We rent out laser welding cells to metalwork shops, a few weeks at a time. We need a six-axis arm on a pedestal, with its welding gun and filler wire supply; units are moved often, and the customers' own people run them roughly.

1. 300 units a year.
2. Reach of 1,450 mm from the first axis to the wrist centre. Payload of 10 kg, centred 100 mm ahead of the tool flange and 50 mm off its axis.
3. Base, shoulder and elbow turn at 150°/s or more; the base turns at least 150° each way.
4. Repeatability of ±0.1 mm at the weld.
5. Seams lie 700 to 1,100 mm above the floor.
6. Our cells have four M16 floor anchors on a 430 mm square. The pedestal's foot stays within 550 mm square.
7. Our van's crane lifts 250 kg from one hook. An arm taken out of a cell and brought back must return to the same place.
8. We have the control cabinet (220 V three-phase, 4.5 kVA, two plugs of size 10 B) and the laser. The laser brings a fibre with a QBH plug, and water and argon in 6 mm hoses. The wire is 1.0 mm, on S200 spools.
9. IP54 for the arm.
10. If a customer drives the gun into the work, the arm must stop and the gun must give way.
11. Customers change the nozzle, the protective glass and the spool without tools.
12. The arm knows its position after months in store without power. Whatever that needs is serviced without opening any space that holds mains voltage.
13. Price: 12,000 US dollars ex works, without cabinet and laser.
14. The maker is a machine builder with its own milling shop. No piece may need a tool above 5,000 dollars, and its deburring tumbler takes pieces up to 300 mm long.

---

**What the weights ask of the joints**

The hardest static case is the arm stretched level with 10 kg on it. I set the shoulder 170 mm ahead of the first axis, the lower arm at 562 mm, and the wrist centre 690 mm ahead of the elbow and 200 mm above it. The reach is 170 + 562 + √(690² + 200²) = 1,450.4 mm; a lower arm of 560 mm would miss it by 2 mm.

With estimated masses, the shoulder holds (25 × 0.28 + 28 × 0.65 + 13 × 1.0 + 5 × 1.3 + 10 × 1.48) × 9.81, about 580 N m. A spring balancer would take part of that, but it adds two pivots and a part that customers can damage. A 2 kW motor gives 6.4 × 121 = 774 N m before losses, and I rate the joint at 600 N m, so there is no balancer. The margin is only 3%.

The same sum at the elbow is about 210 N m against 231. At J5 the payload asks 98 N × 0.206 m = 20 N m, and the wrist's own weight adds about 2.5, against 24. J4 sees much the same load against 38 N m, and J6 sees 5 N m against 12.9. J1 lifts nothing. With about 80 kg m² stretched out, its 1,200 N m peak gives 15 rad/s², which is full speed in 0.2 s.

These loads settle the materials. A kilogram at the wrist costs the shoulder 1.28 × 9.81 = 12.6 N m, so the cast housings from the elbow outward are aluminium A356. Base, turret and lower arm are cast iron, which is stiffer and cheaper, and their weight costs the joints less.

**One arm on one side**

A forked lower arm would need two aligned seats at each joint. I use a single arm on the robot's right, bolted to the output faces of the J2 and J3 reducers. Their own main bearings carry the tilt. The arm is a closed box with 10 mm walls. Its slimmest section is about 114 × 55 mm, with a section modulus of about 60,000 mm³ after its rounded corners, so even the full 1,500 N m shoulder peak gives only 25 MPa, against about 70 MPa that grey iron GJL-150 bears in bending fatigue. The load hangs about 110 mm beside the arm, and that twist of 56 × 9.81 × 0.11 = 60 N m adds under 1 MPa in the closed box.

J1 to J3 have bought cycloidal reducers, J4 to J6 bought strain wave gears. Building our own reducers at this quality would not fit the price. J1's reducer is hollow, and a fixed tube of 42 mm bore takes thirteen leads through it. They fill 35% of the bore. A loose turn under the deck and the run up the tube, about 950 mm together, absorb the rotation: 167° over 0.95 m is 176°/m, so the leads must be torsion-rated.

**Getting the fibre past the wrist**

A hollow wrist would hide the fibre, hoses and wire. But their sleeve is 32 mm thick, and the size 25 strain wave gear that suffices for J4 has a 29 mm bore. Three larger hollow joints would cost money and weight. A rental fleet also wants to replace a torn hose without stripping the arm. So the process sleeve runs outside, through a sliding guide on a mast above the elbow, with a spare bow behind it. Only the four leads of the wrist motors pass through J4, in a guard tube of 22 mm bore.

Both wrist motors sit at the forearm's root, where they load the elbow less, and drive by toothed belts under side covers. J5's reducer sits in one prong of the fork and a ball bearing supports the other side.

For J6 I could reduce the speed in the forearm and send full torque through the bevel gears. Then their play would appear at the weld undivided. I put the 50:1 reducer last instead. At the 30 N m peak the spur pair's output gear then carries 30 / 50 = 0.6 N m before losses, and the play ahead of the reducer is divided by 50. I estimate 1.6 arcmin at the flange. The focus lies 105 mm off the J6 axis, so that is 0.05 mm. Either way J6's drive passes J5, so the controller must turn J6's motor whenever J5 moves.

**Gun and wire**

A bought collision mount sits between flange and gun. It gives way on springs and opens a contact in the stop circuit. The gun leans 50° from the J6 axis. Two scanning mirrors fold the beam to a 150 mm lens, and cooling water passes the fibre plug and then the gun body. The protective window lies in a drawer held by one knurled screw, the copper nozzle is meant to unscrew by hand, and the spool is held by a hand nut.

The spool bracket is bolted to the turret over a 70 mm spacer. The J3 motor reaches 159 mm to the left and the bracket starts at 174, so it passes with 15 mm to spare when the elbow swings back. Without the spacer it would strike.

**Three hundred a year, with cheap tools**

Die casting is ruled out by the limit on tool cost, and milling the big housings from solid by the price. Sand casting suits 300 a year. It asks for draft, about 3 mm of stock on machined faces, and metal placed so that heavy seats can feed thin walls. The lower arm therefore has an inner spine, 24 mm wide, that feeds its two clamp pads. Flat pieces are laser cut, small blocks milled and round ones turned. Most small plates and blocks go through the tumbler; the mast plate and spool bracket exceed 300 mm, so their edges are chamfered on the mill.

The pedestal is a 230 mm square tube with 8 mm walls, welded between 20 mm plates. The upper plate is faced to 18 mm after welding. At 561 mm high it puts the shoulder at 961 mm, within the band of the seams. The joints' stops don't keep the gun off the floor plate when the arm is drawn in toward the foot, so the controller must bar that space to it. As one piece the unit would weigh about 270 kg, too much for the crane. So the arm bolts to the pedestal with four M16 screws, and two 12 mm dowels bring it back to its place. Arm, tool and wire supply weigh about 183 kg and are meant to hang from one M16 eye bolt behind the shoulder, which is rated at 700 kg. The forearm must be folded down for the lift, to bring the weight closer to the line under the eye.

**Assembly and service**

J1 is built upside down: turret, reducer, base, cable tube, leads, bottom plate. It goes onto the pedestal, and then the J1 motor, the J2 drive and the lower arm follow. The elbow is built on the bench with its J3 drive and hung on the arm. J4, forearm, wrist, belts, gun and wire supply come last. The motor plates of J4, J5 and J6 have slots 3 mm longer than their width for belt tension.

The encoders count turns on a 3.6 V lithium cell. It sits in its own box on the outside of the connector plate, so two screws open it and the mains space stays shut, as their two M3 holes end on the base's wall. A plain window 90 mm high would stop only 0.5 mm short of these holes, closer than sand casting can hold. Beside the battery box the window is therefore 80 mm high, which leaves 5.5 mm.

**Against the list**

The changes named below are not yet in the model; the largest is the turret's lifting bracket.

- Reach: met, at 170 + 562 + 718.4 = 1,450.4 mm.
- Payload: to be tested. On estimated masses it takes 97% of J2's rated torque and about 95% of J5's, and the weight and drag of the hoses could use up the rest. Both sums must be redone with weighed parts and hoses; a joint that then fails needs a larger drive.
- Speed: met at 169°/s. The motors then run at 3,100 to 3,400 rpm, above their rated 3,000, so this is for short moves.
- Base turn: the joint itself turns 167° each way. Whether the hoses and leads that rise from the floor follow it that far is to be tested.
- Repeatability: to be tested. J6's play alone may take a quarter of the 0.2 mm band, so programs should approach a seam from one side.
- Seam height: met, with the shoulder at 961 mm. With the beam straight down the wrist centre is 340 mm above the seam, so 79 to 479 mm above the shoulder, and the arm spans 1,280 mm.
- Floor: met, with a 500 mm plate on the 430 mm anchor square.
- Crane: the weight is met, about 183 kg by estimate. The lift from one hook is missed, as the elbow reaches about 10 mm into the line straight up from the eye. Before any lift, the turret needs a bracket that holds the hook above the elbow and over the centre of gravity, proven under overload. Still to be worked out are where that centre lies with the forearm folded down, the bracket's section and way past the elbow, and its seat and screws on the turret. Return to place: by dowels, to be tested.
- Plugs, fibre, hoses and spool: met in size by standard fittings. The plugs' contacts, and the 15 V and 24 V for scanner and wire drives, are still to be agreed.
- Supply: to be tested. The six motors are rated at 4.75 kW together against 4.5 kVA, so they can't all run at full power for long. The controller must cap their sum, and the hardest cycle's draw is still to be worked out.
- IP54: to be tested. Lip seals, O-rings, glands and liquid gasket under the covers are to provide it, but the plain bearing round J4's guard tube has no seal and must get one.
- Collision: to be tested on the bought mount.
- Changes without tools: met for glass and spool. The nozzle offers the fingers only a smooth band 4 mm wide and a cone, so loosening one that has seen spatter is to be tested; if it sticks, the nozzle needs a wider, knurled grip.
- Position memory: to be tested, as the cell's life in store isn't known yet. Changing it without opening the mains space: met, as the two screw holes end on the base's wall, 5.5 mm outside its cast window.
- Price: not costed; the parts list must be priced at 300 a year before release. Bought drives, sand castings, an outside hose run and no balancer serve it.
- Tools and tumbler: the processes are chosen to suit; patterns are not yet costed.

Three weak spots remain in the cables. The motor harness bends to an estimated 89 mm radius against the 87.5 mm it needs, which leaves only 1.5 mm, so it must be measured on the first arm and its loops drawn wider if it falls short. The wire liner rubs on elbow and turret when the arm leans far back, and needs a guide that holds it clear. J4's 190° fall on about 0.55 m of the wrist leads, some 345°/m or twice J1's figure, so they need a longer free run or J4 less travel. The fibre's tightest bend has yet to be compared with its maker's limit.

design.py (build123d, millimetres) builds the pieces and their assembly, and ends with product, the parts list, where each made piece names the folder of its shop programs. Its other words: bodies: what moves as one, the first standing still; joins: how the copies of a body hold; joints: a tree, each at 0 in the pose drawn; holds_by: the pair that keeps a setting, or hand, or load; couples: gears, screws, belts and cables; cables: drawn only; order: each copy with the way it comes from, and how far; show: about six seconds of the product at work; stands: false if it is held, hung or bolted down; mounted: what a wall, door or bench holds; yearly: how many are made in a year; spec: the ratings, loads, sizes and flows of such a product; drives: what moves each axis; tools: tool points with their payload. Part 1 of 6:

FILE: design.py
"""Six-axis laser welding robot, 1,450 mm reach and 10 kg payload, on its pedestal.

Each link has its own frame: X forward, Y to the robot's left, Z up, with the origin on the link's joint.
A seat is a list of (diameter, from, to) along its axis, from the mouth inward.
"""

import math
from bisect import bisect
from collections import namedtuple
from functools import cache
from itertools import accumulate

from build123d import *


# ---- Axes
STAND_HEIGHT = 561
BASE_HEIGHT = 225  # foot to the turret's underside
SHOULDER = (170, 175)  # J2 in the turret: forward, up
LOWER_ARM = 562
FOREARM_OFFSET = 200
FOREARM = 690
WRIST = 100  # J5 to the face of the tool flange
POSE = {"J1": -28, "J2": 0, "J3": 17, "J4": -10, "J5": 40, "J6": 60}
LIMITS = {"J1": (-167, 167), "J2": (-90, 155), "J3": (-145, 75), "J4": (-190, 190), "J5": (-105, 130), "J6": (-210, 210)}

# ---- Shop standards
PITCH = {3: 0.5, 4: 0.7, 5: 0.8, 6: 1, 8: 1.25, 10: 1.5, 12: 1.75, 16: 2}
TAP_DRILL = {3: 2.5, 4: 3.3, 5: 4.2, 6: 5, 8: 6.8, 10: 8.5, 12: 10.2, 16: 14}
CLEAR = {3: 3.4, 4: 4.5, 5: 5.5, 6: 6.6, 8: 9, 10: 11, 12: 13.5, 16: 18}
COUNTERBORE = {3: 6, 4: 8, 5: 10, 6: 11, 8: 15, 10: 18, 12: 20}
CAP_HEAD = {3: (5.5, 2.5), 4: (7, 3), 5: (8.5, 4), 6: (10, 5), 8: (13, 6), 10: (16, 8), 12: (18, 10), 16: (24, 14)}  # ISO 4762: head, key
BUTTON_HEAD = {3: (5.7, 1.65, 2), 4: (7.6, 2.2, 2.5)}  # ISO 7380: head, height, key
WASHER_16 = (17, 30, 3)  # ISO 7089
DRILL_POINT = 140
RUN_OUT = 2.5  # pitches of drilled hole under a blind thread
LEAD_IN = 0.5
EDGE = 0.3
RIM = 1  # the chamfer on open edges of thick plates and of the castings' machined faces
SLIP = 0.04  # off the diameter of a spigot
PRESS, SMALL_PRESS = 0.02, 0.01  # interference at the seat of a bearing's ring
SLIDE, FLOAT = 0.02, 0.5  # play round an outer ring whose inner ring is pressed on, and the room beside it
PLUG_GRIP, SEAL_GRIP, SMALL_SEAL_GRIP = 0.4, 1.8, 1.2  # by which a rubber plug, and an insert that closes on leads, is larger than its hole
BACKLASH = 0.05  # off the teeth of each gear
O_RING_ROOM = 0.8  # of its cord, between two faces
DRAFT, LEAST_DRAFT = 1.5, 1.1
STOCK = 3  # on the machined faces of castings


def circle_of(d, count, start=0, at=(0, 0)):
    return angles_on(d, [start + 360 * k / count for k in range(count)], at)


def angles_on(d, angles, at=(0, 0)):
    return [(at[0] + d / 2 * math.cos(math.radians(a)), at[1] + d / 2 * math.sin(math.radians(a))) for a in angles]


def corners_of(a, b, at=(0, 0)):
    return [(at[0] + i * a / 2, at[1] + j * b / 2) for i, j in ((1, 1), (-1, 1), (-1, -1), (1, -1))]


# ---- Servo motors; the front face is z = 0 and the shaft points to +z
Servo = namedtuple("Servo", "frame corner flange stator brake length cap spigot circle hole shaft out key end rotor")
SERVO_130 = Servo(130, 168, 12, 104, 140, 170, 88, 110, 145, 9, 22, 50, 6, 6, 70)
SERVO_110 = Servo(110, 146, 12, 118, 152, 182, 80, 95, 130, 9, 19, 45, 6, 6, 58)
SERVO_80 = Servo(80, 105, 8, 96, 130, 158, 74, 70, 90, 6.6, 19, 35, 6, 5, 44)
SERVO_60 = Servo(60, 80, 8, 58, 88, 112, 56, 50, 70, 5, 11, 27, 0, 0, 32)
SERVO_40 = Servo(40, 54, 6, 66, 92, 112, 38, 30, 46, 3, 8, 25, 0, 0, 21)
SPIGOT_HEIGHT, CAP_PANEL = 3, 0.8
FLAT_DEPTH = 0.7  # on small shafts

# ---- Cycloidal reducers; the output face is z = 0 and the input lies toward +z
Cycloid = namedtuple("Cycloid", "carrier length bore case case_from case_to flange flange_from flange_to circle screws screw out_holes out_screw")
PAIRS = [a + b for a in (90, 210, 330) for b in (-17, 17)]
RV_50C = Cycloid(160, 66, 64.1, 192, 8, 71, 222, 39, 63, 208, 8, 8, circle_of(128, 8, 22.5), 10)
RV_60N = Cycloid(130, 70, 35, 152, 6, 66, 183, 18, 42, 168, 16, 8, angles_on(98, PAIRS), 12)
RV_25N = Cycloid(94, 62, 31, 113, 6, 58, 133, 18, 38, 123, 16, 5, angles_on(68, PAIRS), 10)
J1_REDUCTION, J2_REDUCTION, J3_REDUCTION = 32.54, 121, 121

# ---- Strain wave gears, in the same frame
Wave = namedtuple("Wave", "output out_circle out_angles flange flange_from flange_to back length circle screws bore")
WAVE_25 = Wave(86, 77, [45 * k for k in range(8)], 110, 22, 44, 90, 52, 102, 8, 29)
WAVE_17 = Wave(60, 52, [45, 90, 135, 225, 270, 315], 80, 24, 32, 56, 34, 72, 8, 0)
J4_REDUCTION, J5_REDUCTION, J6_REDUCTION = 50, 100, 50

# ---- Ball bearings: bore, outside, width
BEARING_6812, BEARING_6807, BEARING_6809 = (60, 78, 10), (35, 47, 7), (45, 58, 7)
BEARING_608, BEARING_688, BEARING_6800 = (8, 22, 7), (8, 16, 5), (10, 19, 5)

# ---- Belts, HTD 3M
BELT_PITCH, BELT_WIDTH, BELT_BACK, PULLEY_WIDTH = 3, 9, 1.2, 11
PULLEY_FLANGE = (2.2, 1)  # height over the teeth, thickness
PULLEY_FACE = PULLEY_WIDTH / 2 + PULLEY_FLANGE[1]
J4_PULLEYS, J5_PULLEYS, J6_PULLEYS = (40, 64), (24, 24), (24, 24)  # teeth on the motor and on the joint

# ---- Pedestal
FLOOR_PLATE, TOP_PLATE, PLATE = 500, 360, 20
TOP_THICKNESS = PLATE - 2  # faced after welding
COLUMN_LENGTH = STAND_HEIGHT - PLATE - TOP_THICKNESS
COLUMN, COLUMN_WALL, COLUMN_CORNER = 230, 8, 16
PLATE_CORNER, VENT = 10, 40
VENT_LAND = 70  # left as rolled under the hollow base: the plate is clamped there while it is faced
ANCHORS = corners_of(430, 430)

# ---- Base
FOOT, FOOT_HEIGHT, FOOT_CORNER = 340, 22, 28
FOOT_BOLTS = corners_of(290, 290)
FOOT_DOWELS, DOWEL = [(100, 150), (-100, -150)], 12
BOLT_SEAT = (34, 20)  # spot face: diameter, height
BELL = [(304, FOOT_HEIGHT), (282, 45), (268, 110), (256, 222)]  # diameter, height
BASE_WALL, WELL = 10, 234
DECK, DECK_FACE = (145, 165), 200
J1_FACE = 162
BOX_BACK, BOX_WIDTH, BOX_HEIGHT = -215, 212, 140
BOX_SIDE, BOX_OVERHANG = BOX_WIDTH / 2 + 3, (BOX_BACK, -175)  # its sides at the foot, and how far they stand free
BOX_FLOOR = -168  # the box has a floor from its back to here, as it overhangs the pedestal
BOX_WINDOW = (168, 32, 122)  # width, from, to
WINDOW_STEP = (-46, 5)  # from there outward the window is lower at both edges, so that the battery box's screw holes end on the wall
STOP_RIB = (70, 160, 30)  # direction, reach, width
J1_TUBE, J1_TUBE_BORE, J1_TUBE_FLANGE, J1_TUBE_LENGTH = 48, 42, (76, 5), 138
J1_TUBE_GROOVE = (45, 36, 39)  # for the O-ring in the reducer's bore: diameter, from, to
J1_TUBE_SCREWS = circle_of(63, 4, 45)
EARTH_AT = (-70, 0)  # under the deck
J1_OUTLET, J1_OUTLET_BORE, J1_OUTLET_SEAL = (0, -64), 8, (10, 2)  # spent grease leaves through the carrier and the deck
J1_DRAIN, J1_DRAIN_FACE = (0, 153.5), -130
BOTTOM, BOTTOM_SHEET, BOTTOM_RECESS = 294, 2, (296, 5)  # the plate that shuts the leads in, sunk in the foot
BOTTOM_SCREWS = angles_on(282, range(-120, 121, 60))
LEAD_LOOP = (184, 135, 108, 40)  # the leads' loose turn under the deck: diameter, direction of its clamp, height there and at its end
LOOP_CLAMP_AT, LOOP_STUD = angles_on(LEAD_LOOP[0], [LEAD_LOOP[1]])[0], (DECK[0] + 9, 25)  # the stud: its upper end, length
BASE_SEAT = [(RV_50C.carrier, DECK[1], J1_FACE), (J1_TUBE, J1_FACE, DECK[0])]
PANEL, PANEL_SHEET, PANEL_MIDDLE = (196, 114), 4, 77
PANEL_SCREWS = [(y, PANEL_MIDDLE + z) for y in (-91, 0, 91) for z in (-51, 51)]
SOCKETS = [(-2, PANEL_MIDDLE), (60, PANEL_MIDDLE)]  # for J1 and J2, and for J3 to J6
SOCKET_CUTOUT, SOCKET_SCREWS, SOCKET_LEVERS = (35, 65), (32, 83), 57  # Han 10 B bulkhead housing
SOCKET_MODULES = [  # Han-Modular inserts of each socket: pin, pitch across and along, middle, pins in each row
    [(4, 8, 0, -15, [3]), (4, 8, 0, 0, [3]), (1.6, 4, 4, 15, [6, 5, 6])],
    [(2.5, 6, 5.5, -7.5, [4] * 5), (1, 2.8, 3.5, 15, [8, 9, 8])],
]
CODING_PIN, CODING_AT = 4, (11, -27)
BOARD, BOARD_THICKNESS, BOARD_AT, STANDOFF = (76, 44), 1.6, (-60, PANEL_MIDDLE), 8  # upright on the outside of the plate
BOARD_HOLES, BOARD_PLUG, BOARD_LEAD, LEAD_HOLE = corners_of(68, 34), (12, -13), (30, -8), 8
BATTERY_BOX, BOX_WALL, BOX_EAR, BOX_SCREWS = (86, 54, 32), 2, 2.5, [(-47, 0), (47, 0)]
CELL_AT, CELL_HOLES = (-26, 8), [(2.75, 6), (49.25, -6)]  # Keystone 2460 holder: its plus pin, and its rivet holes from there

# ---- Turret
TURRET_DISC, TURRET_RIM, TURRET_EDGE = 264, 42, 11
TURRET_ARC, TURRET_TANGENTS = (-70, 120), (118, 14)  # the round part, and the straights that leave it
TURRET_TAIL = [(-168, 107, 16), (-171, 0, 200), (-168, -84, 40)]  # x, y, radius
NECK = [  # height, x from and to, y from and to, fullness, parting
    (30, -112, 120, -80, 102, 3, 0),
    (62, -103, 124, -72, 90, 3.5, 0),
    (100, -84, 150, -68, 76, 4, 0),
    (150, -48, 185, -66, 60, 4, 0),
    (200, 25, 200, -64, 36, 4, 0),
    (245, 105, 205, -58, 18, 4, 0),
]
NECK_WALL = 11
SHOULDER_BARREL, SHOULDER_ENDS = 206, (-88, 26)
J2_FACE, J2_MOTOR_FACE = -96, -1
J2_POCKET, J2_MOTOR_PAD = 180, 172
J2_REDUCER_SEAT = [(RV_60N.flange + 2, SHOULDER_ENDS[0], J2_FACE + RV_60N.flange_to), (RV_60N.case, J2_FACE + RV_60N.flange_to, -29), (RV_60N.carrier + 4, -29, -23)]
J2_SEAL = (34, 52, 7)
J2_MOTOR_SEAT = [(SERVO_130.spigot, J2_MOTOR_FACE, -6), (J2_SEAL[1], -6, -14), (40, -14, -23)]
J2_GREASE = (SHOULDER[0], SHOULDER[1] + 73)
J2_LUGS, J2_LUG = (-91, 200), (95, 132, 26)  # from upright, forward; from and to along the radius, width
J1_MODULE, J1_TEETH, J1_GEAR_AT = 2, (20, 68), (11, 25)
J1_MOTOR_ANGLE, J1_MOTOR_FACE = 194, 56
J1_MOTOR_AT = angles_on(J1_MODULE * sum(J1_TEETH), [J1_MOTOR_ANGLE])[0]
J1_SEAL = (J1_TUBE, 62, 7)
HOOD = [(-22, -40, 3), (31, -40, 5), (31, 41, 31), (-31, 41, 6), (-31, -2, 30)]  # over the cable tube's mouth: x, y, radius
HOOD_BORE, HOOD_ROOF, HOOD_TOP = 52, 105, 114
HOOD_SCREWS = [(22.5, -33), (-24, 34)]
SIDE_GLAND_AT, TOP_GLAND_AT = (0, 85), (9, 0)
HOOD_PAD = [(-31.5, -120), (31.5, -120), (31.5, 50, 31.5), (-31.5, 50, 31.5)]
LIFT_AT, LIFT_FACE, LIFT_SEAT, LIFT_THREAD = (104, -14), 262, 38, 28  # for an eye bolt DIN 580 M16, meant to lie over the centre of gravity with the lower arm upright and the forearm folded down; where that centre lies is still to be worked out
LIFT_PAD, LIFT_PAD_SIDES = (82, 150, 190), (-38, 10)  # x from and to, its root
J1_REDUCER_SEAT = [(RV_50C.case, 0, 9), (148, 9, 28), (BEARING_6812[1] + SLIDE, 28, 40), (70, 40, 43), (J1_SEAL[1], 43, 51), (HOOD_BORE, 51, J1_MOTOR_FACE + 8)]
J1_MOTOR_SEAT = [(SERVO_110.spigot, J1_MOTOR_FACE, 51), (50, 51, 9)]
J1_CASE_HOLES = circle_of(RV_50C.circle, RV_50C.screws, J1_MOTOR_ANGLE + 22.5)
J1_GREASE, J1_GREASE_PAD = (0, 18), (16, 130)
J1_STOP_AT = angles_on(292, [STOP_RIB[0] + 180])[0]
BAY_FRONT, BAY_SIDE, BAY_TOP = 34, 52, 154  # the open corner where the J1 motor stands
J1_PAD = [(-175, -106, 12), (10, -106, 12), (10, BAY_SIDE - 2, 12), (-175, BAY_SIDE - 2, 12)]
BRACKET_FACE, BRACKET_PAD = 104, [(-200, -20), (-70, -20), (-70, 60), (-200, 60)]
BRACKET_SCREWS = [(-98, 20), (-124, 20), (-150, 20)]

# ---- Lower arm
ARM_PARTING = -110
ARM = [  # along the arm, x from and to, y from and to
    (-88, -88, 88, -158, -94),
    (12, -87, 87, -158, -94),
    (70, -76, 76, -156, -94),
    (140, -68, 68, -151, -90),
    (260, -62, 62, -144, -87),
    (420, -57, 57, -136, -81),
    (490, -60, 60, -135, -80),
    (554, -66, 66, -135, -80),
    (628, -66, 66, -135, -80),
]
ARM_FULLNESS, ARM_WALL, ARM_HOLLOW = (9, 3.5), 10, (85, 495)
ARM_SPINE = (24, 20)  # inside the outer wall, it feeds the clamp pads from both hubs as they freeze: width, depth with the wall
J3_FACE = -82
ARM_HUBS = [  # height, reducer, output face, pad, screw pocket, its floor
    (0, RV_60N, J2_FACE, 168, 124, -120),
    (LOWER_ARM, RV_25N, J3_FACE, 122, 92, -108),
]
HUB_PILOT, HUB_RECESS = 4, (46, 1.6)  # the recess holds an O-ring against the carrier
CORE_HOLES, CORE_HOLE, CORE_PAD = [(-8, 168, -90), (-22, 440, -80)], 28, 38  # x, z, face
ARM_LUGS = [(22, 108, 144, -66), (145, 80, 100, -50)]  # from upright, forward; from and to along the radius, end face
ARM_LUG_WIDTH, BUFFER = 26, (20, 10, 10)  # over the buffers' seats; diameter, height, stud
BUFFERS_AT, BUFFER_SEAT = [(119, -76), (90, -62)], 60  # radius and y; length of the milled seat
CLAMP_PADS, CLAMP_PITCH = [(3, 172, -153), (3, 432, -139)], 44  # x, z, face

# ---- Elbow housing
ELBOW_BARREL, ELBOW_ENDS, ELBOW_MOUTH = 152, (-74, 52), 138
J3_MOTOR_FACE, J3_POCKET = 0, 120
J3_REDUCER_SEAT = [(RV_25N.flange + 2, ELBOW_ENDS[0], J3_FACE + RV_25N.flange_to), (RV_25N.case, J3_FACE + RV_25N.flange_to, -23), (RV_25N.carrier + 4, -23, -18)]
J3_SEAL = (30, 42, 7)
J3_MOTOR_SEAT = [(SERVO_80.spigot, J3_MOTOR_FACE, -5), (J3_SEAL[1], -5, -13), (34, -13, -18)]
J3_GREASE, ELBOW_EARTH_AT = (0, 48), (48, 0)
J3_LUGS, J3_LUG = (44, 316), (70, 98, 22)
WEB = [(-8, 72, 10), (168, 104, 14), (186, 170, 10), (262, 170, 10), (252, 120, 30), (48, -54, 20), (-20, 0, 10)]  # x, z, radius
WEB_SIDES, WEB_EDGE, WEB_WALL = (-32, 42), 12, 8
WEB_RIB = [(274, 150, 6), (262, 112, 20), (52, -56, 6), (50, -30, 6), (240, 120, 10), (250, 150, 6)]
WEB_RIB_SIDES = (-8, 56)
J4_ENDS, J4_FACE = (96, 297), 302
J4_BARREL = [(90, J4_ENDS[0] - 4), (124, 106), (144, 128), (148, 160), (148, J4_ENDS[1] + 4)]  # diameter, x
J4_WALL = 8
J4_REDUCER_SEAT = [(WAVE_25.flange + 2, J4_ENDS[1], J4_FACE - WAVE_25.flange_to), (WAVE_25.back, J4_FACE - WAVE_25.flange_to, 240)]
J4_REAR_SEAT = [(60, J4_ENDS[0], 112)]
SHIELD_WALL, SHIELD_END = 2, 248  # a fixed tube between the leads and the J4 drive tube
J4_AXIS = (0, FOREARM_OFFSET)
GROMMET_AT, GROMMET_HOLE, GROMMET_PAD, GROMMET_FACE = (134, 62), 36, 46, 44
HATCH_AT, HATCH_HOLE, HATCH, HATCH_FACE, HATCH_SHEET = (180, 192), 54, 82, -80, 3
HATCH_SCREWS = circle_of(68, 4, 45, HATCH_AT)
HATCH_FEED = (40, -54)  # a pad inside the barrel, which feeds the hatch's boss from the heavy J4 seat: width, its face
TOP_FACE, TOP_PADS, TOP_PAD = 282, (150, 215), (24, 72)
TOP_SCREWS = [(x, y) for x in TOP_PADS for y in (-24, 24)]

# ---- J4 drive
J4_MOTOR_AT = (110, FOREARM_OFFSET)
WING, WING_END, WING_HALF = 12, 148, 38
WING_SCREWS = circle_of(76, 4, 45, J4_AXIS)
WING_COVER_SCREWS = [(-38, FOREARM_OFFSET), (58, FOREARM_OFFSET + 33.5), (58, FOREARM_OFFSET - 33.5), (140, FOREARM_OFFSET)]
WING_COVER = 24
J4_BELT_AT = 75.5
J4_TUBE_FLANGE, J4_TUBE_SCREWS = (52, 5), circle_of(44, 4, 45)
GUARD, GUARD_BORE, GUARD_FLANGE, GUARD_FACE, GUARD_END = 25, 22, (48, 3), 310, 54
GUARD_HUB, GUARD_BEARING = 30, (28, 8, 35, 1.5)  # the bush in the belt cover: outside, length, flange and its thickness
GUARD_SCREWS = circle_of(38, 4)
TENSION = 3  # length of the slots that tension a belt

# ---- Forearm
ROOT = (299, 320)
PRONG_NOSE = 52
PRONG = [  # x, z, radius
    (322, 80, 22), (470, 92, 700), (640, PRONG_NOSE, 200), *((FOREARM + PRONG_NOSE, side * PRONG_NOSE, PRONG_NOSE - 1) for side in (1, -1)),
    (660, -PRONG_NOSE, 120), (505, 6, 330), (322, -56, 22),
]
PRONG_INSIDE, PRONG_FACE, COVER_FACE, COVER_WALL, COVER_EDGE = 58, 70, 93, 3.5, 8
PRONG_EDGE, FORK_CORNER = 5, 14  # as cast; facing the sides leaves most of the edge's round
COVER_GRIP, COVER_BOSS = 13, 11  # under the heads of its screws
COVER_SCREWS = [(342, -32), (425, -9), (505, -1), (500, 71), (606, 50), *angles_on(89, (45, -45), (FOREARM, 0))]
BAY_WALL, BAY_ROOF, BELLY, BELLY_SHEET = (430, 438), 74, -19, 2
BAY_BACK, SCREW_WELL = 332, 48  # the rear wall shuts the bay and ties its roof to the root; half width of its well for the J4 output screws
BELLY_RIM, BELLY_WINDOW, BELLY_PLATE = 6, (333, 422, -46, 46), (325, 437, -56, 56)
BELLY_SCREWS = [(x, y) for x in (336, 380, 424) for y in (-51, 51)]
J5_MOTOR_AT, J6_MOTOR_AT = (360, 40), (405, 40)
MOTOR_WINDOW, MOTOR_PLATE, MOTOR_PLATE_SCREWS = (48, 44), (42, 66, 4), (24, 56)
WRIST_MOTOR_FACE, WRIST_BELT_AT = 61, 79.5
PIVOT = (FOREARM, 0)
J5_FACE, J5_BOSS = -36, (88, -40)
J5_SEAT = [(WAVE_17.flange, -PRONG_FACE, J5_FACE - WAVE_17.flange_from), (WAVE_17.output + 2, J5_FACE - WAVE_17.flange_from, J5_BOSS[1])]
SUPPORT_SEAT = [(BEARING_6809[1] + SLIDE, PRONG_FACE, PRONG_INSIDE)]
ROOT_SEAT = [(WAVE_25.output, ROOT[0], J4_FACE), (GUARD_FLANGE[0] + 2, J4_FACE, GUARD_FACE), (GUARD_HUB, GUARD_FACE, ROOT[1])]
ACCESS_HOLE = 9
PIVOT_CAP, PIVOT_CAP_SHEET, PIVOT_WINDOW = 78, 1.5, 54
PIVOT_CAP_SCREWS = circle_of(66, 3, 90)

# ---- Wrist
WRIST_RING, RING_ENDS, NOSE_END = 110, (46, 66), 92
RING_SCREWS = circle_of(101, 8, 22.5)
CHEEK, CHEEK_FACES = 70, (-38, -24)
J6_FACE = NOSE_END  # the reducer's output
J6_MODULE, J6_TEETH, J6_GEAR_AT = 1, (34, 26), (48, 55)  # on the pinion shaft and on the reducer's input
J6_SHAFT_AT = (J6_MODULE * sum(J6_TEETH) / 2, 0)
J6_INPUT_SHAFT, J6_KEY, J6_HUB = 10, 3, 57.5
SHAFT_TUBE, SHAFT_TUBE_END, PINION_BOSS = 30, -24, (46, 41)
TRUNNION_BOSS, TRUNNION_FACE = 44, 56
TRUNNION_SCREWS = angles_on(35, (60, 120, 240, 300))
MITRE_TEETH, MITRE_BACK, MITRE_TOE = 20, 20, 7  # module 1; from the apex
RING_SEAT = [(WAVE_17.flange, RING_ENDS[1], J6_GEAR_AT[1]), (34, J6_GEAR_AT[1], 43.5)]
J6_GREASE = (J6_HUB, 0)  # a plug above the gears and one below
PINION_BEARING_AT = 42
SHAFT_FRONT_SEAT = [(37, RING_ENDS[1], 47), (BEARING_6800[1] + SLIDE, 47, PINION_BEARING_AT - FLOAT), (14, PINION_BEARING_AT - FLOAT, 25)]
SHAFT_REAR_SEAT = [(23, SHAFT_TUBE_END, MITRE_BACK), (BEARING_688[1] - SMALL_PRESS, MITRE_BACK, 25)]
TRUNNION_SEAT = [(26, TRUNNION_FACE, J6_SHAFT_AT[0])]
CHEEK_SEAT = [(WAVE_17.output, CHEEK_FACES[0], J5_FACE)]
TRUNNION_BEARINGS = (J6_SHAFT_AT[0] + MITRE_BACK, 65)
J6_SEAL = (68, 82, 7)
FLANGE_SPIGOT, FLANGE_BORE = (62, 6), 40  # tool flange: 8 x M4 and a 4 H7 pin on a circle of 56
FLANGE_CIRCLE, FLANGE_PIN_ANGLE = 56, 22.5
FLANGE_HOLES, FLANGE_PIN = circle_of(FLANGE_CIRCLE, 8), angles_on(FLANGE_CIRCLE, [FLANGE_PIN_ANGLE])
J6_OUTPUT_HOLES, J6_OUTPUT_SEAT = angles_on(WAVE_17.out_circle, [a + FLANGE_PIN_ANGLE for a in WAVE_17.out_angles]), 95.5

# ---- Tool; the gun's frame has X along the beam, from where the beam crosses J6
SENSOR, SENSOR_ADAPTER, SENSOR_END, SENSOR_OUTPUT, SENSOR_FACE, SENSOR_PILOT = 82, 10, 44, 56, 62, 16
SENSOR_SPIGOT, SENSOR_SCREWS, SADDLE_SCREWS = 44, circle_of(70, 4, 22.5), corners_of(28, 24)
ADAPTER_ANGLE, GUN_CROSSING, ADAPTER_FOOT = 140, 215, 22
GUN_ANGLE = ADAPTER_ANGLE - 90
GUN_ENDS, GUN_HALF, GUN_BOTTOM, GUN_TOP, GUN_EDGE = (-138, -36), 22, -45, 14, 4
SADDLE_EAR, SADDLE_NOSE = -55, (-4, -66, -80)  # the nose: its end, where its slope ends, its underside
GUN_POCKET, GUN_FLOOR = (-116, -55, -37, 7), -14  # x from and to, z from and to
GUN_LID, GUN_LID_SHEET = (-125, -47, -41, 10), 2
GASKET, GASKET_ROOM = 1, 0.8  # free, and under the lid
GUN_LID_SCREWS = [(-120, -26), (-120, 4), (-51, -35), (-51, 4)]
GUN_SCREW, GUN_PIN = (-131, 0), (-46, 0)
FIBRE_AT, COLLIMATOR_SPIGOT, BEAM = (0, -14), (24, 12), 12
COLLIMATOR_FLANGE, COLLIMATOR_PITCH, COLLIMATOR_SEAL = (42, 29, 4), (34, 21), (20, 2)
MIRROR = (1.6, 12, 15)  # passes a beam of 10 at 45 degrees
MIRRORS_AT, SCANNER_SCREWS, SCANNER_LEAD = -85, [(-108, 0), (-63, -29)], (-80, -29)
WATER_PORTS, WATER_CROSSING = [(-14, -35), (14, -35)], -121
LENS_BLOCK, LENS_BLOCK_END, CAP, CAP_END = (40, -31, GUN_TOP), 5, (36, -25, GUN_TOP), 24  # width, bottom, top
LENS_SCREWS, CAP_SCREWS = corners_of(31, 34, (0, -8.5)), [(-14, -9), (14, -9)]
LENS, LENS_AT, LENS_THICKNESS, BLOCK_PILOT, BLOCK_SEAL = 20, -14, 3, (16, 4), (13, 1.5)
LENS_RING, LENS_THREAD, RING_SLOT = (3, 7.5), (21, 1, -9), (2, 1)  # its plain nose and length; size, pitch, end; width, depth
FOCUS_AT = LENS_AT + LENS_THICKNESS / 2 + 150
DRAWER, DRAWER_SLOT, DRAWER_PLAY, DRAWER_HEAD, DRAWER_SCREW_AT = 22, (-3, 3), 0.1, (-23, 4), (-18, 0)  # the head: its end and thickness
WINDOW, WINDOW_SEAL = (18, 2), (14, 2)
GAS_AT, TUBE_SCREW_AT = (10, 0), (18, 0)
TUBE, TUBE_BORE, TUBE_ENDS, NOZZLE_END, NOZZLE_THREAD = 18, 13, (13, 98), 130, (14, 1, 9)
NOZZLE_BORE = (8, 16, 4)  # chamber, its floor, and the mouth
YOKE_AT, YOKE, YOKE_LEG, YOKE_BRIDGE, YOKE_SCREW_AT = -40, 12, 8, 15, -53
KNOB_AT = (-131, 0)
TERMINAL_BOX, TERMINAL_DEPTH, TERMINAL_SCREWS = (-120, -76, -102, -60), 36, [(-112, -66), (-85, -66)]
POINTER_LINE, POINTER_STALK = (31, -93), 5
POINTER_AT, POINTER_SCREW_AT, POINTER_BLOCK = (-22, 0), -13, (-36, -4, -12, 39, 32)  # x from and to, y from and to, height
WIRE_LINE = (-38, -9)
PULLER, PULLER_DEPTH, PULLER_SCREWS = (-124, -70, -22, 5), 32, [(-110, -17), (-86, -17)]
HOLDER, HOLDER_FACE, HOLDER_SCREWS = (5.5, 43, -23, -2), -45, [(10.5, -17), (20, -17)]
GUIDE_SCREWS = [(x, WIRE_LINE[1]) for x in (15, 37)]
GUIDE_TUBE, GUIDE_BEND, GUIDE_LEGS = (5, 1.5), (40, 60), (138, 20)  # diameter, wall; angle, radius
WIRE_TIP = (7, 16, 6, 1.2)  # diameter, length, thread, bore; it ends 9 short of the focus
STAY, STAY_SHEET, STAY_KNEE, STAY_END, STAY_CLIP = 14, 8, (-135, -66), (-276, -42), (38, 16, 5)  # the clip: outside, width, lug

# ---- Cables, mast and wire supply
HARNESS, SLEEVE, CONDUIT, JUNCTION = 25, 32, 6, 42
GLAND, GLAND_PITCH, GLAND_THREAD, GLAND_HEIGHT = 32, 1.5, 11, 28  # EN 62444 M32
TIE, STRAP, TIE_LOCK, TIE_BITE = (4.8, 1.3), (20, 2), (10, 6), 0.4  # width and thickness of a cable tie and of a strap; the lock's length and height; how far they sink in
# Screened motor leads, each with earth and a brake pair: 4G1.5 to J1 and J2, 4G0.75 to J3, 4G0.34 to the others
BIG_LEAD, J3_LEAD, SMALL_LEAD, BIG_ENCODER_LEAD, ENCODER_LEAD, EARTH_LEAD, BATTERY_LEAD = 11, 8, 6.5, 6, 5, 3, 2
ELBOW_LEADS = [ENCODER_LEAD, SMALL_LEAD] * 3 + [ENCODER_LEAD, J3_LEAD]  # round the earth wire
BUNDLE = 32  # the thirteen leads where a clamp gathers them
J1_LEADS = [  # side by side in it: power of J1 and J2, their encoders, the leads of J3 to J6, and earth
    (BIG_LEAD, (6, 8.5)), (BIG_LEAD, (-6, 8.5)), (BIG_ENCODER_LEAD, (12.5, 3)), (BIG_ENCODER_LEAD, (-12.5, 3)),
    *zip(ELBOW_LEADS, [(13, -3.5), (9, -9), (3, -13), (0, -7), (-3, -13), (-9, -9), (-13, -3.5), (0, 0.5)]), (EARTH_LEAD, (6.5, -2)),
]
TOP_GLAND_LEADS = [(BIG_LEAD, (6, 3)), (BIG_LEAD, (-6, 3)), (BIG_ENCODER_LEAD, (4, -7)), (BIG_ENCODER_LEAD, (-4, -7))]
JUNCTION_CIRCLE, JUNCTION_OUTLET, GROMMET_CIRCLE, GUARD_CIRCLE = 18, (10, 33), 22, 11
SLEEVE_PLAY = 4  # in its guide on the mast
MAST_PLATE = [(-58, 40, 6), (288, 40, 6), (288, -112, 10), (236, -112, 10), (130, -44, 30), (-58, -44, 6)]
MAST_SHEET, MAST_AT, MAST, MAST_HEIGHT, MAST_THREAD = 4, (266, -94), 12, 100, 14
SPACER, SPACER_ENDS, SPACER_HEIGHT = 70, (-164, -84), 40  # it stands the bracket outside the plane in which the elbow swings back
BRACKET_AT = BRACKET_FACE + SPACER
BRACKET_SHEET, SHELF_TOP, SHELF_END, POST = 8, 305, 280, (-468, -358)
BRACKET = [(-80, 46, 4), (POST[1], 250, 20)]  # upper edge: x, z, radius
BRACKET_HEEL = (POST[0], 200, 30)
FOLD, FOLD_BOTTOM, FOLD_WIDTH = (-350, BRACKET[0][0]), -5, 46  # the lower edge is folded out, against the swing of J1
BRACKET_WINDOW = [(-226, 34, 3), (-278, 70, 3), (-326, 34, 3)]
SPOOL_AT, SPOOL, SPOOL_BORE, SPOOL_WIDTH, SPOOL_GAP = (-274, 131), 200, 50.5, 55, 35  # ISO 544 S200 spool: bore 50.5 +2.5, width 55 -3
COIL = (100, 140)  # the winding: inside, outside
BRACKET_BEND, AXLE, AXLE_COLLAR, AXLE_END, AXLE_PIN = 10, 50, 64, SPOOL_GAP + 37, (13, 0)
RETAINER, RETAINER_WALL, RETAINER_CUP, RETAINER_START = 76, 4, 36, AXLE_END + 4
DRAG_WASHER, FELT = 2.7, 3  # as fitted, and free
DRAG_SPRING = (1.5, 14, 3.5, 17, 12)  # wire, outside, active coils, free and fitted length: 38 N
WIRE_AT = (-444, BRACKET_AT + BRACKET_SHEET + SPOOL_GAP + SPOOL_WIDTH / 2)  # the feeder's inlet, in the spool's middle plane
WIRE_HOLE, FEEDER_SCREWS = 14, [(4, -28), (4, 18)]
INLET_LINER = (5, 80, 34)  # it bends from the inlet toward the winding: diameter, radius, angle

# ---- Zero marks: a notch on each side of a joint, which take one gauge blade when the joint is at zero
ZERO_NOTCH = 6
ZERO_MARKS = {  # axis, the joint's place across it, direction, the notch's inner radius, from and to
    "base": ("z", (0, 0), 0, 124, BELL[-1][1], BELL[-1][1] - 6), "turret J1": ("z", (0, 0), 0, 124, 0, 6),
    "turret J2": ("y", SHOULDER, -45, 97, SHOULDER_ENDS[0], SHOULDER_ENDS[0] + 6), "arm J2": ("y", (0, 0), -45, 80, J2_FACE + HUB_PILOT, J2_FACE - 6),
    "arm J3": ("y", (0, LOWER_ARM), 90, 58, J3_FACE + HUB_PILOT, J3_FACE - 6), "elbow J3": ("y", (0, 0), 90, 71, ELBOW_ENDS[0], ELBOW_ENDS[0] + 6),
    "elbow J4": ("x", J4_AXIS, 90, 70, J4_ENDS[1], J4_ENDS[1] - 6), "forearm J4": ("x", (0, 0), 90, 70, ROOT[0], ROOT[0] + 6),
    "forearm J5": ("z", (FOREARM, 0), -90, 32, J5_BOSS[0] / 2 + 1, J5_BOSS[0] / 2 - 4), "wrist": ("y", (0, 0), 90, 32, CHEEK_FACES[0], CHEEK_FACES[0] + 6),
    "nose": ("z", (0, 0), 90, 44, NOSE_END, NOSE_END - 3), "adapter": ("z", (0, 0), 90, 38, -4, 1),
}


# ================================================================ Features

UNIT = {"x": Vector(1, 0, 0), "y": Vector(0, 1, 0), "z": Vector(0, 0, 1)}
ACROSS = {"x": Plane.YZ, "y": Plane.XZ, "z": Plane.XY}
CENTRE = [(0, 0)]


def point(axis, at, t):
    """The point at t on the line along axis; at gives the two other coordinates in order."""
    return Vector({"x": (t, *at), "y": (at[0], t, at[1]), "z": (*at, t)}[axis])


def spot(axis, at, t, way=1):
    """A place on that line whose z points along it, or against it."""
    return Plane(point(axis, at, t), ACROSS[axis].x_dir, UNIT[axis] * way).location


def spots(axis, places, t, way=1):
    return [spot(axis, at, t, way) for at in places]


def outline(corners):
    """A face from corners (x, y) or (x, y, radius)."""
    points, runs = [Vector(c[0], c[1]) for c in corners], []
    for k, corner in enumerate(corners):
        here, radius = points[k], corner[2] if len(corner) > 2 else 0
        back, on = (points[k - 1] - here).normalized(), (points[(k + 1) % len(points)] - here).normalized()
        half = math.radians(back.get_angle(on)) / 2
        if radius:
            leg = radius / math.tan(half)
            runs.append((here + back * leg, here + (back + on).normalized() * radius * (1 / math.sin(half) - 1), here + on * leg))
        else:
            runs.append((here,))
    edges = []
    for run, after in zip(runs, runs[1:] + runs[:1]):
        if len(run) == 3:
            edges.append(Edge.make_three_point_arc(*run))
        if (after[0] - run[-1]).length > 1e-6:
            edges.append(Edge.make_line(run[-1], after[0]))
    return Face(Wire(edges))


def oblong(x0, x1, y0, y1, radius=0):
    return [(x0, y0, radius), (x1, y0, radius), (x1, y1, radius), (x0, y1, radius)]


def centred(width, height, radius=0, at=(0, 0)):
    return [(*corner, radius) for corner in corners_of(width, height, at)]


def inset(corners, by):
    """The same outline, smaller by that much all round."""
    points = [Vector(c[0], c[1]) for c in corners]
    turn = math.copysign(1, sum(a.cross(b).Z for a, b in zip(points, points[1:] + points[:1])))
    moved = []
    for k, corner in enumerate(corners):
        a, b = (points[k] - points[k - 1]).normalized(), (points[(k + 1) % len(points)] - points[k]).normalized()
        inward = Vector(-a.Y - b.Y, a.X + b.X) * (turn / (1 + a.dot(b)))
        radius = max(corner[2] - by * turn * math.copysign(1, a.cross(b).Z), 1)
        moved.append((corner[0] + inward.X * by, corner[1] + inward.Y * by, radius))
    return moved


def radial(angle, start, end, width, at=(0, 0), radius=3):
    """The outline of a lug that points away from at; the angle counts from the first coordinate."""
    c, s = math.cos(math.radians(angle)), math.sin(math.radians(angle))
    return [(at[0] + r * c - w * s, at[1] + r * s + w * c, radius) for r, w, _ in oblong(start, end, -width / 2, width / 2)]


def prism(corners, axis, start, end, draft=0, edge=0, mode=Mode.ADD):
    """Extrudes an outline along an axis, with draft and a rounded far edge if given."""
    place = Pos(UNIT[axis] * start) * ACROSS[axis].location
    way = UNIT[axis] * math.copysign(1, end - start)
    face = place * outline(corners)
    face = face if face.normal_at().dot(way) > 0 else -face
    solid = extrude(face, abs(end - start), dir=way, taper=draft, mode=Mode.PRIVATE).solid()
    if edge:
        solid = solid.fillet(edge, max(solid.faces(), key=lambda f: f.center().dot(way)).edges())
    add(solid, mode=mode)
    return solid


def slab(corners, axis, start, end, edge=0, parting=0, mode=Mode.ADD):
    """A cast block: widest at the parting, drafted both ways."""
    for side in (start, end):
        prism(corners, axis, parting, side, DRAFT, edge, mode)


def turned(profile, axis="z", places=CENTRE, edge=0, mode=Mode.ADD):
    """Revolves a profile of (diameter, along) or (diameter, along, radius); edge breaks its square outside corners."""
    profile = [p for p, before in zip(profile, profile[-1:] + profile) if p[:2] != before[:2]]
    points = [Vector(p[0] / 2, p[1]) for p in profile]
    turn = sum(a.cross(b).Z for a, b in zip(points, points[1:] + points[:1]))
    corners = []
    for k, here in enumerate(points):
        a, b = (here - points[k - 1]).normalized(), (points[(k + 1) % len(points)] - here).normalized()
        if edge and here.X and abs(a.dot(b)) < 1e-6 and a.cross(b).Z * turn > 0:
            corners += [tuple(here - a * edge)[:2], tuple(here + b * edge)[:2]]
        else:
            corners.append((here.X, here.Y, *profile[k][2:]))
    solid = revolve(Plane.XZ * outline(corners), Axis.Z, mode=Mode.PRIVATE).solid()
    add([solid.moved(place) for place in spots(axis, places, 0)], mode=mode)


def steps(outside, inside=()):
    """A turned profile from runs of (diameter, from, to), both listed the same way."""
    rim = [(d, t) for d, *ends in outside for t in ends]
    bore = [(d, t) for d, *ends in inside for t in ends] or [(0, rim[0][1]), (0, rim[-1][1])]
    return rim + bore[::-1]


def rod(d, start, end, axis="z", places=CENTRE, bore=0, edge=0, mode=Mode.ADD):
    turned(steps([(d, start, end)], [(bore, start, end)]), axis, places, edge, mode)


def boss(d, start, end, axis, places=CENTRE, edge=0, mode=Mode.ADD):
    """A cast round, d across at its end and wider toward its start by the draft."""
    root = d + 2 * abs(end - start) * math.tan(math.radians(DRAFT))
    turned([(0, start), (root, start), (d, end, edge), (0, end)], axis, places, mode=mode)


def drill(d, start, end, axis="z", places=CENTRE):
    rod(d, start, end, axis, places, mode=Mode.SUBTRACT)


def drill_tip(d):
    return d / 2 / math.tan(math.radians(DRILL_POINT / 2))


def blind(d, start, end, axis="z", places=CENTRE):
    """A drilled hole that ends in the drill's point."""
    turned([(0, start), (d, start), (d, end), (0, end + math.copysign(drill_tip(d), end - start))], axis, places, mode=Mode.SUBTRACT)


def tap(d, start, end, axis="z", places=CENTRE):
    """A blind metric thread over its tap drill."""
    way, core = math.copysign(1, end - start), TAP_DRILL[d]
    floor = end + way * RUN_OUT * PITCH[d]
    turned([(0, start), (d, start), (d, end), (core, end), (core, floor), (0, floor + way * drill_tip(core))], axis, places, mode=Mode.SUBTRACT)


def port(d, start, end, axis="z", places=CENTRE):
    """A passage at the tap drill's size, threaded at its mouth for a plug or nipple."""
    drill(TAP_DRILL[d], start, end, axis, places)
    drill(d, start, start + math.copysign(1.5 * d, end - start), axis, places)


def counterbore(d, start, seat_at, end, axis="z", places=CENTRE, mode=Mode.SUBTRACT):
    """The hole for a cap screw of size d whose head lies at seat_at."""
    turned(steps([(COUNTERBORE[d], start, seat_at), (CLEAR[d], seat_at, end)]), axis, places, mode=mode)


def seat(runs, axis="z", at=(0, 0), pilots=(0,)):
    """A stepped bore; the runs that take a spigot, bearing or seal have a lead-in."""
    profile = [(0, runs[0][1])]
    for k, (d, start, end) in enumerate(runs):
        mouth = [(d + 2 * LEAD_IN, start), (d, start + math.copysign(LEAD_IN, end - start))] if k in pilots else [(d, start)]
        profile += [*mouth, (d, end)]
    turned(profile + [(0, runs[-1][2])], axis, [at], mode=Mode.SUBTRACT)


def face_off(axis, level, way, corners=None):
    """Machines away what stands beyond a level, all over or inside an outline."""
    prism(corners or centred(2000, 2000), axis, level, level + 60 * way, mode=Mode.SUBTRACT)


def face_at(part, axis, level):
    """The largest flat face at that level."""
    return part.faces().filter_by(ACROSS[axis]).filter_by(lambda face: abs(face.center().dot(UNIT[axis]) - level) < 0.01).sort_by(SortBy.AREA)[-1]


def break_rim(part, axis, level, size=RIM):
    chamfer(face_at(part, axis, level).outer_wire().edges(), size)


def break_round(d, level, way, axis, places=CENTRE, inside=False):
    """The same chamfer round a faced boss, or inside the mouth of a recess; way points out of the metal."""
    if inside:
        turned([(0, level - way * RIM), (d, level - way * RIM), (d + 10 * RIM, level + 4 * way * RIM), (0, level + 4 * way * RIM)], axis, places, mode=Mode.SUBTRACT)
    else:
        turned([(d - 2 * RIM, level), (d + RIM, level), (d + RIM, level - 1.5 * way * RIM)], axis, places, mode=Mode.SUBTRACT)


def draft_off(axis, level, way, pull, reach):
    """Leaves the stock on a face that lies along the pull: 2 mm at reach from the parting, and more toward it."""
    ridge = [(2, -reach), (2 + reach * math.tan(math.radians(LEAST_DRAFT)), 0), (2, reach), (20, reach), (20, -reach)]
    corners = [(level + way * stock, at)[::1 if axis < pull else -1] for stock, at in ridge]
    prism(corners, ({*"xyz"} - {axis, pull}).pop(), -400, 400, mode=Mode.SUBTRACT)


def blend(part, radius):
    """Fillets the seam between a casting and what was last added to it."""
    fillet(part.edges(Select.NEW), radius)


def tooth_flank(module, teeth, tip):
    """(radius, half angle) up one flank of a 20 degree involute tooth."""
    pressure, pitch = math.radians(20), module * teeth / 2
    base, root = pitch * math.cos(pressure), pitch - 1.25 * module
    thick = (module * math.pi / 2 - BACKLASH) / (2 * pitch)
    involute = lambda a: math.tan(a) - a
    radii = [root + (tip - root) * k / 5 for k in range(6)]
    return [(r, thick + involute(pressure) - involute(math.acos(min(base / r, 1)))) for r in radii]


def toothed_wire(teeth, flank, place):
    """A closed wire of teeth; place turns (radius, angle) into a point."""
    edges = []
    for k in range(teeth):
        middle, following = 2 * math.pi * k / teeth, 2 * math.pi * (k + 1) / teeth
        up, down = [place(r, middle - a) for r, a in flank], [place(r, middle + a) for r, a in flank[::-1]]
        edges += [Edge.make_spline(up), Edge.make_line(up[-1], down[0]), Edge.make_spline(down), Edge.make_line(down[-1], place(flank[0][0], following - flank[0][1]))]
    return Wire(edges)


def tooth_gaps(module, teeth, start, end):
    """Cuts the gaps of involute teeth along z; a tooth lies on +x."""
    tip = module * (teeth / 2 + 1) + 0.1
    wire = toothed_wire(teeth, tooth_flank(module, teeth, tip), lambda r, a: Vector(r * math.cos(a), r * math.sin(a), start))
    gaps = Face(Wire.make_circle(tip + 1, Plane.XY.offset(start)), [wire])
    extrude(gaps, end - start, dir=(0, 0, 1), mode=Mode.SUBTRACT)


def keyway(bore, key, start, end):
    """DIN 6885 keyway on +x."""
    prism(oblong(0, keyway_depth(bore, key), -key / 2, key / 2), "z", start, end, mode=Mode.SUBTRACT)


def keyway_depth(bore, key):
    return bore / 2 + key / 2 - 0.2


def flat(d, start, end, mode=Mode.SUBTRACT, play=0):
    """The flat of a D-shaped shaft on +x, or the land of its hub."""
    prism(oblong(d / 2 - FLAT_DEPTH + play, d / 2 + 0.2, -d / 3, d / 3), "z", start, end, mode=mode)


def zero_notch(name):
    """The outline of a zero mark, and the levels that it runs between."""
    _, at, angle, radius, start, end = ZERO_MARKS[name]
    return radial(angle, radius, radius + 15, ZERO_NOTCH, at, 2.5), start, end


def zero_mark(name):
    corners, start, end = zero_notch(name)
    prism(corners, ZERO_MARKS[name][0], start, end, mode=Mode.SUBTRACT)


def seal_room(ring):
    """Diameter and depth of the recess for an O-ring (bore, cord) between two faces."""
    return ring[0] + 2 * ring[1], O_RING_ROOM * ring[1]

# ================================================================ Sculpted bodies


def cross_section(x, y0, y1, z0, z1, fullness, mid, slope):
    """The outline across X at x. Fullness 2 is an ellipse and 6 nearly square; both halves lean in from mid by the draft."""
    y, half, edges = (y0 + y1) / 2, (y1 - y0) / 2, []
    for high, power in zip((z1 - mid, z0 - mid), fullness):
        lean = min(slope * abs(high), 0.6 * half)
        turns = [k * math.pi / 400 for k in range(401)]
        rise = [abs(math.sin(t)) ** (2 / power) if 0 < k < 400 else 0 for k, t in enumerate(turns)]
        fine = [Vector(x, y + (half - lean * r) * math.copysign(abs(math.cos(t)) ** (2 / power), math.cos(t)), mid + high * r) for t, r in zip(turns, rise)]
        run = [0, *accumulate((b - a).length for a, b in zip(fine, fine[1:]))]
        marks = [(bisect(run, s := run[-1] * (k / 16 - 0.09 * math.sin(k * math.pi / 8))) - 1, s) for k in range(1, 16)]  # closer together near the parting
        points = [fine[0], *(fine[i] + (fine[i + 1] - fine[i]) * ((s - run[i]) / (run[i + 1] - run[i])) for i, s in marks), fine[-1]]
        ways = [Vector(0, -lean, way * high).normalized() * (run[-1] / 37) for way in (1, -1)]
        edges.append(Edge.make_spline(points, ways, parameters=list(range(17)), scale=False))
    return Wire(edges)


def closing_rows(row, depth, how):
    """Rows that close an end over depth, as a dome or as a barrel about the pull."""
    x, y0, y1, z0, z1, fullness, mid = row
    y, rows = (y0 + y1) / 2, []
    for f in (0.12, 0.2, 0.3, 0.4, 0.5, 0.6, 0.7, 0.8, 0.87, 0.93, 0.97, 0.99, 1):
        high = f if how == "dome" else 1 - (1 - f) ** 4 * 1.3
        rows.append((x + depth * (1 - math.sqrt(1 - f * f)), y + (y0 - y) * f, y + (y1 - y) * f, mid + (z0 - mid) * high, mid + (z1 - mid) * high, fullness, mid))
    return rows


def even_rows(rows):
    """Rows at even steps, on curves that pass through the given ones and never overshoot them."""
    plain = [(*r[:5], *(r[5] if isinstance(r[5], tuple) else (r[5], r[5])), r[6]) for r in rows]
    gaps = [math.hypot(b[0] - a[0], max(abs(v - u) for u, v in zip(a[1:5], b[1:5]))) for a, b in zip(plain, plain[1:])]
    rates = [[(v - u) / h for u, v in zip(a, b)] for a, b, h in zip(plain, plain[1:], gaps)]
    slopes = [rates[0], *([2 * p * q / (p + q) if p * q > 0 else 0 for p, q in zip(a, b)] for a, b in zip(rates, rates[1:])), rates[-1]]
    out, count = [], min(max(round(sum(gaps) / 15), 20), 40)
    for i in range(count):
        s, k = i * sum(gaps) / (count - 1), 0
        while k < len(gaps) - 1 and s > gaps[k]:
            s, k = s - gaps[k], k + 1
        t, h = s / gaps[k], gaps[k]
        r = [(1 + 2 * t) * (1 - t) ** 2 * a + t * (1 - t) ** 2 * h * p + t * t * (3 - 2 * t) * b + t * t * (t - 1) * h * q for a, b, p, q in zip(plain[k], plain[k + 1], slopes[k], slopes[k + 1])]
        out.append((*r[:5], (r[5], r[6]), r[7]))
    return out


def sculpted(rows, at, wall=0, start=None, end=None):
    """A smooth solid through rows (along, across from and to, pull from and to, fullness, parting), or the room inside its wall."""
    if wall:
        rate = lambda k, i: (rows[min(k + 1, len(rows) - 1)][i] - rows[max(k - 1, 0)][i]) / (rows[min(k + 1, len(rows) - 1)][0] - rows[max(k - 1, 0)][0])
        rows = [(r[0], *(r[i] + wall * math.hypot(1, rate(k, i)) * (1 if i % 2 else -1) for i in range(1, 5)), *r[5:]) for k, r in enumerate(rows)]
    if start:
        rows = closing_rows(rows[0], *start) + rows[1:]
    if end:
        rows = rows[:-1] + closing_rows(rows[-1], -end[0], end[1])[::-1]
    rows = even_rows(rows)
    near = [(rows[max(k - 1, 0)], rows[min(k + 1, len(rows) - 1)]) for k in range(len(rows))]
    steep = [min(math.hypot(1, max(abs(b[1] - a[1]), abs(b[2] - a[2])) / (b[0] - a[0])), 4) for a, b in near]
    return Solid.make_loft([at * cross_section(*r, math.tan(math.radians(DRAFT)) * s) for r, s in zip(rows, steep)])


UPRIGHT = Plane((0, 0, 0), (0, 0, 1), (0, 1, 0))  # rows rise along Z, the pull is Y


# ================================================================ Castings: the outside as cast, the cores, and the machined piece

PRINT = 30  # how far a core reaches out into the sand


@cache
def base_outside():
    with BuildPart() as part:
        prism(centred(FOOT, FOOT, FOOT_CORNER), "z", -STOCK, FOOT_HEIGHT, DRAFT, 3)
        (flare, foot), (waist, low), (belly, high), (rim, top) = BELL
        turned([(0, foot - 5), (flare + 10, foot - 5), (waist, low, 50), (belly, high, 600), (rim, top + STOCK), (0, top + STOCK)])
        blend(part, 8)
        prism(oblong(BOX_BACK - STOCK - 2, -60, -BOX_SIDE, BOX_SIDE, 12), "z", -STOCK, BOX_HEIGHT, LEAST_DRAFT, 4)
        blend(part, 5)
        angle, reach, width = STOP_RIB
        prism(radial(angle, 110, reach + 4, width + 8, radius=8), "z", 5, top - 5, LEAST_DRAFT, 3)
        blend(part, 4)
        turned([(0, DECK[1] + STOCK), (WELL - 4, DECK[1] + STOCK, 5), (WELL, top + STOCK), (0, top + STOCK)], mode=Mode.SUBTRACT)
    return part.part


@cache
def base_cores():
    with BuildPart() as core:
        (waist, low), (belly, high) = [(d - 2 * BASE_WALL, z) for d, z in BELL[1:3]]
        roof = DECK[0] - STOCK
        turned([(0, -STOCK), (waist + 6, -STOCK), (waist, low), (belly, high), (belly - 4, roof, 8), (0, roof)])
        width, sill, lintel = BOX_WINDOW
        prism(oblong(BOX_BACK + 12, -60, -width / 2 - 12, width / 2 + 12, 8), "z", -STOCK, BOX_HEIGHT - BASE_WALL, 1, 4)
        prism(oblong(BOX_BACK, BOX_FLOOR, -2 * BASE_WALL, BASE_WALL, 4), "y", -BOX_WIDTH / 2, BOX_WIDTH / 2, mode=Mode.SUBTRACT)
        side, step = WINDOW_STEP
        prism([
            (-width / 2, sill + step, 4), (side, sill + step, 2), (side, sill, 2), (width / 2, sill, 4),
            (width / 2, lintel, 4), (side, lintel, 2), (side, lintel - step, 2), (-width / 2, lintel - step, 4),
        ], "x", BOX_BACK + 20, BOX_BACK - 8)
        boss(J1_TUBE - 8, roof - 1, DECK[1] + STOCK + 2, "z")
    return [core.part]


def make_base():
    with BuildPart() as part:
        add(base_outside())
        add(base_cores(), mode=Mode.SUBTRACT)
        face_off("z", 0, -1)
        face_off("z", BELL[-1][1], 1)
        break_round(*BELL[-1], 1, "z")
        face_off("x", BOX_BACK, -1)
        prism([(BOX_BACK, 0), (BOX_BACK + RIM, 0), (BOX_BACK, RIM)], "y", -BOX_WIDTH, BOX_WIDTH, mode=Mode.SUBTRACT)
        for side in (1, -1):
            prism([(side * (BOX_SIDE - RIM), 0), (side * (BOX_SIDE + RIM), 0), (side * (BOX_SIDE + RIM), 2 * RIM)], "x", *BOX_OVERHANG, mode=Mode.SUBTRACT)
        drill(DECK_FACE, DECK[1], DECK[1] + 10)
        drill(RV_50C.carrier, DECK[0] - 10, DECK[0])
        seat(BASE_SEAT)
        seat([(J1_TUBE, DECK[0], J1_FACE)])
        drill(CLEAR[RV_50C.out_screw], *DECK, places=RV_50C.out_holes)
        tap(4, DECK[0], DECK[0] + 10, places=[*J1_TUBE_SCREWS, EARTH_AT])
        drill(BOLT_SEAT[0], BOLT_SEAT[1], FOOT_HEIGHT + 1, places=FOOT_BOLTS)
        drill(CLEAR[16], 0, FOOT_HEIGHT, places=FOOT_BOLTS)
        drill(DOWEL, 0, FOOT_HEIGHT + 1, places=FOOT_DOWELS)
        break_round(DOWEL, FOOT_HEIGHT, 1, "z", FOOT_DOWELS, inside=True)
        tap(4, BOX_BACK, BOX_BACK + 8.5, "x", PANEL_SCREWS)
        # The leads' clamp and the bottom plate
        tap(8, DECK[0] - STOCK, LOOP_STUD[0], places=[LOOP_CLAMP_AT])
        drill(BOTTOM_RECESS[0], 0, BOTTOM_RECESS[1])
        tap(4, BOTTOM_RECESS[1], BOTTOM_RECESS[1] + 8, places=BOTTOM_SCREWS)
        # Grease outlet
        recess, depth = seal_room(J1_OUTLET_SEAL)
        drill(recess, J1_FACE - depth, J1_FACE, places=[J1_OUTLET])
        drill(J1_OUTLET_BORE, J1_DRAIN[1], J1_FACE, places=[J1_OUTLET])
        blind(TAP_DRILL[10], J1_DRAIN_FACE - 5, J1_OUTLET[1] + 5, "y", [J1_DRAIN])
        drill(10, J1_DRAIN_FACE - 5, J1_DRAIN_FACE + 12, "y", [J1_DRAIN])
        zero_mark("base")
    return part.part


def turret_plan():
    """The disc, drawn out behind into a tail for the J1 motor, the stop pin and the spool bracket."""
    first, last = TURRET_ARC
    step, radius = (last - first) / 3, TURRET_DISC / 2
    disc = [(*corner, radius) for corner in angles_on(TURRET_DISC / math.cos(math.radians(step / 2)), [first + step * (k + 0.5) for k in range(3)])]
    along = lambda angle, run: radial(angle, radius, radius + 1, 2 * run)
    return [*disc, (*along(last, TURRET_TANGENTS[1])[3][:2], 20), *TURRET_TAIL, (*along(first, TURRET_TANGENTS[0])[0][:2], 24)]


@cache
def turret_barrel():
    with BuildPart() as part:
        right, left = SHOULDER_ENDS
        turned([(0, right - STOCK), (SHOULDER_BARREL - 4, right - STOCK), (SHOULDER_BARREL, 0), (SHOULDER_BARREL - 2, left, 5), (0, left)], "y", [SHOULDER])
    return part.part


def turret_disc():
    with BuildPart() as part:
        prism(turret_plan(), "z", -10, TURRET_RIM + 10)
        draft_off("z", 0, -1, "y", 180)
        draft_off("z", TURRET_RIM - 4, 1, "y", 180)
        rim = part.edges().filter_by(lambda edge: edge.bounding_box().min.Z > TURRET_RIM / 2 and edge.length < TURRET_DISC)
        fillet(rim, TURRET_EDGE)
    return part.part


@cache
def turret_outside():
    with BuildPart() as part:
        add(sculpted(NECK, UPRIGHT))
        add(turret_barrel())
        blend(part, 8)
        add(turret_disc())
        blend(part, 8)
        slab(oblong(-160, 0, 20, J1_MOTOR_FACE + STOCK + 2, 8), "y", -92, BAY_SIDE + 4, 5)
        slab(oblong(*LIFT_PAD, LIFT_FACE + STOCK, 5), "y", *LIFT_PAD_SIDES, 3)
        blend(part, 3)
        for angle in J2_LUGS:
            prism(radial(90 - angle, *J2_LUG[:2], J2_LUG[2] + 4, SHOULDER, 5), "y", 0, SHOULDER_ENDS[0] + 2, DRAFT, 2)
    return part.part
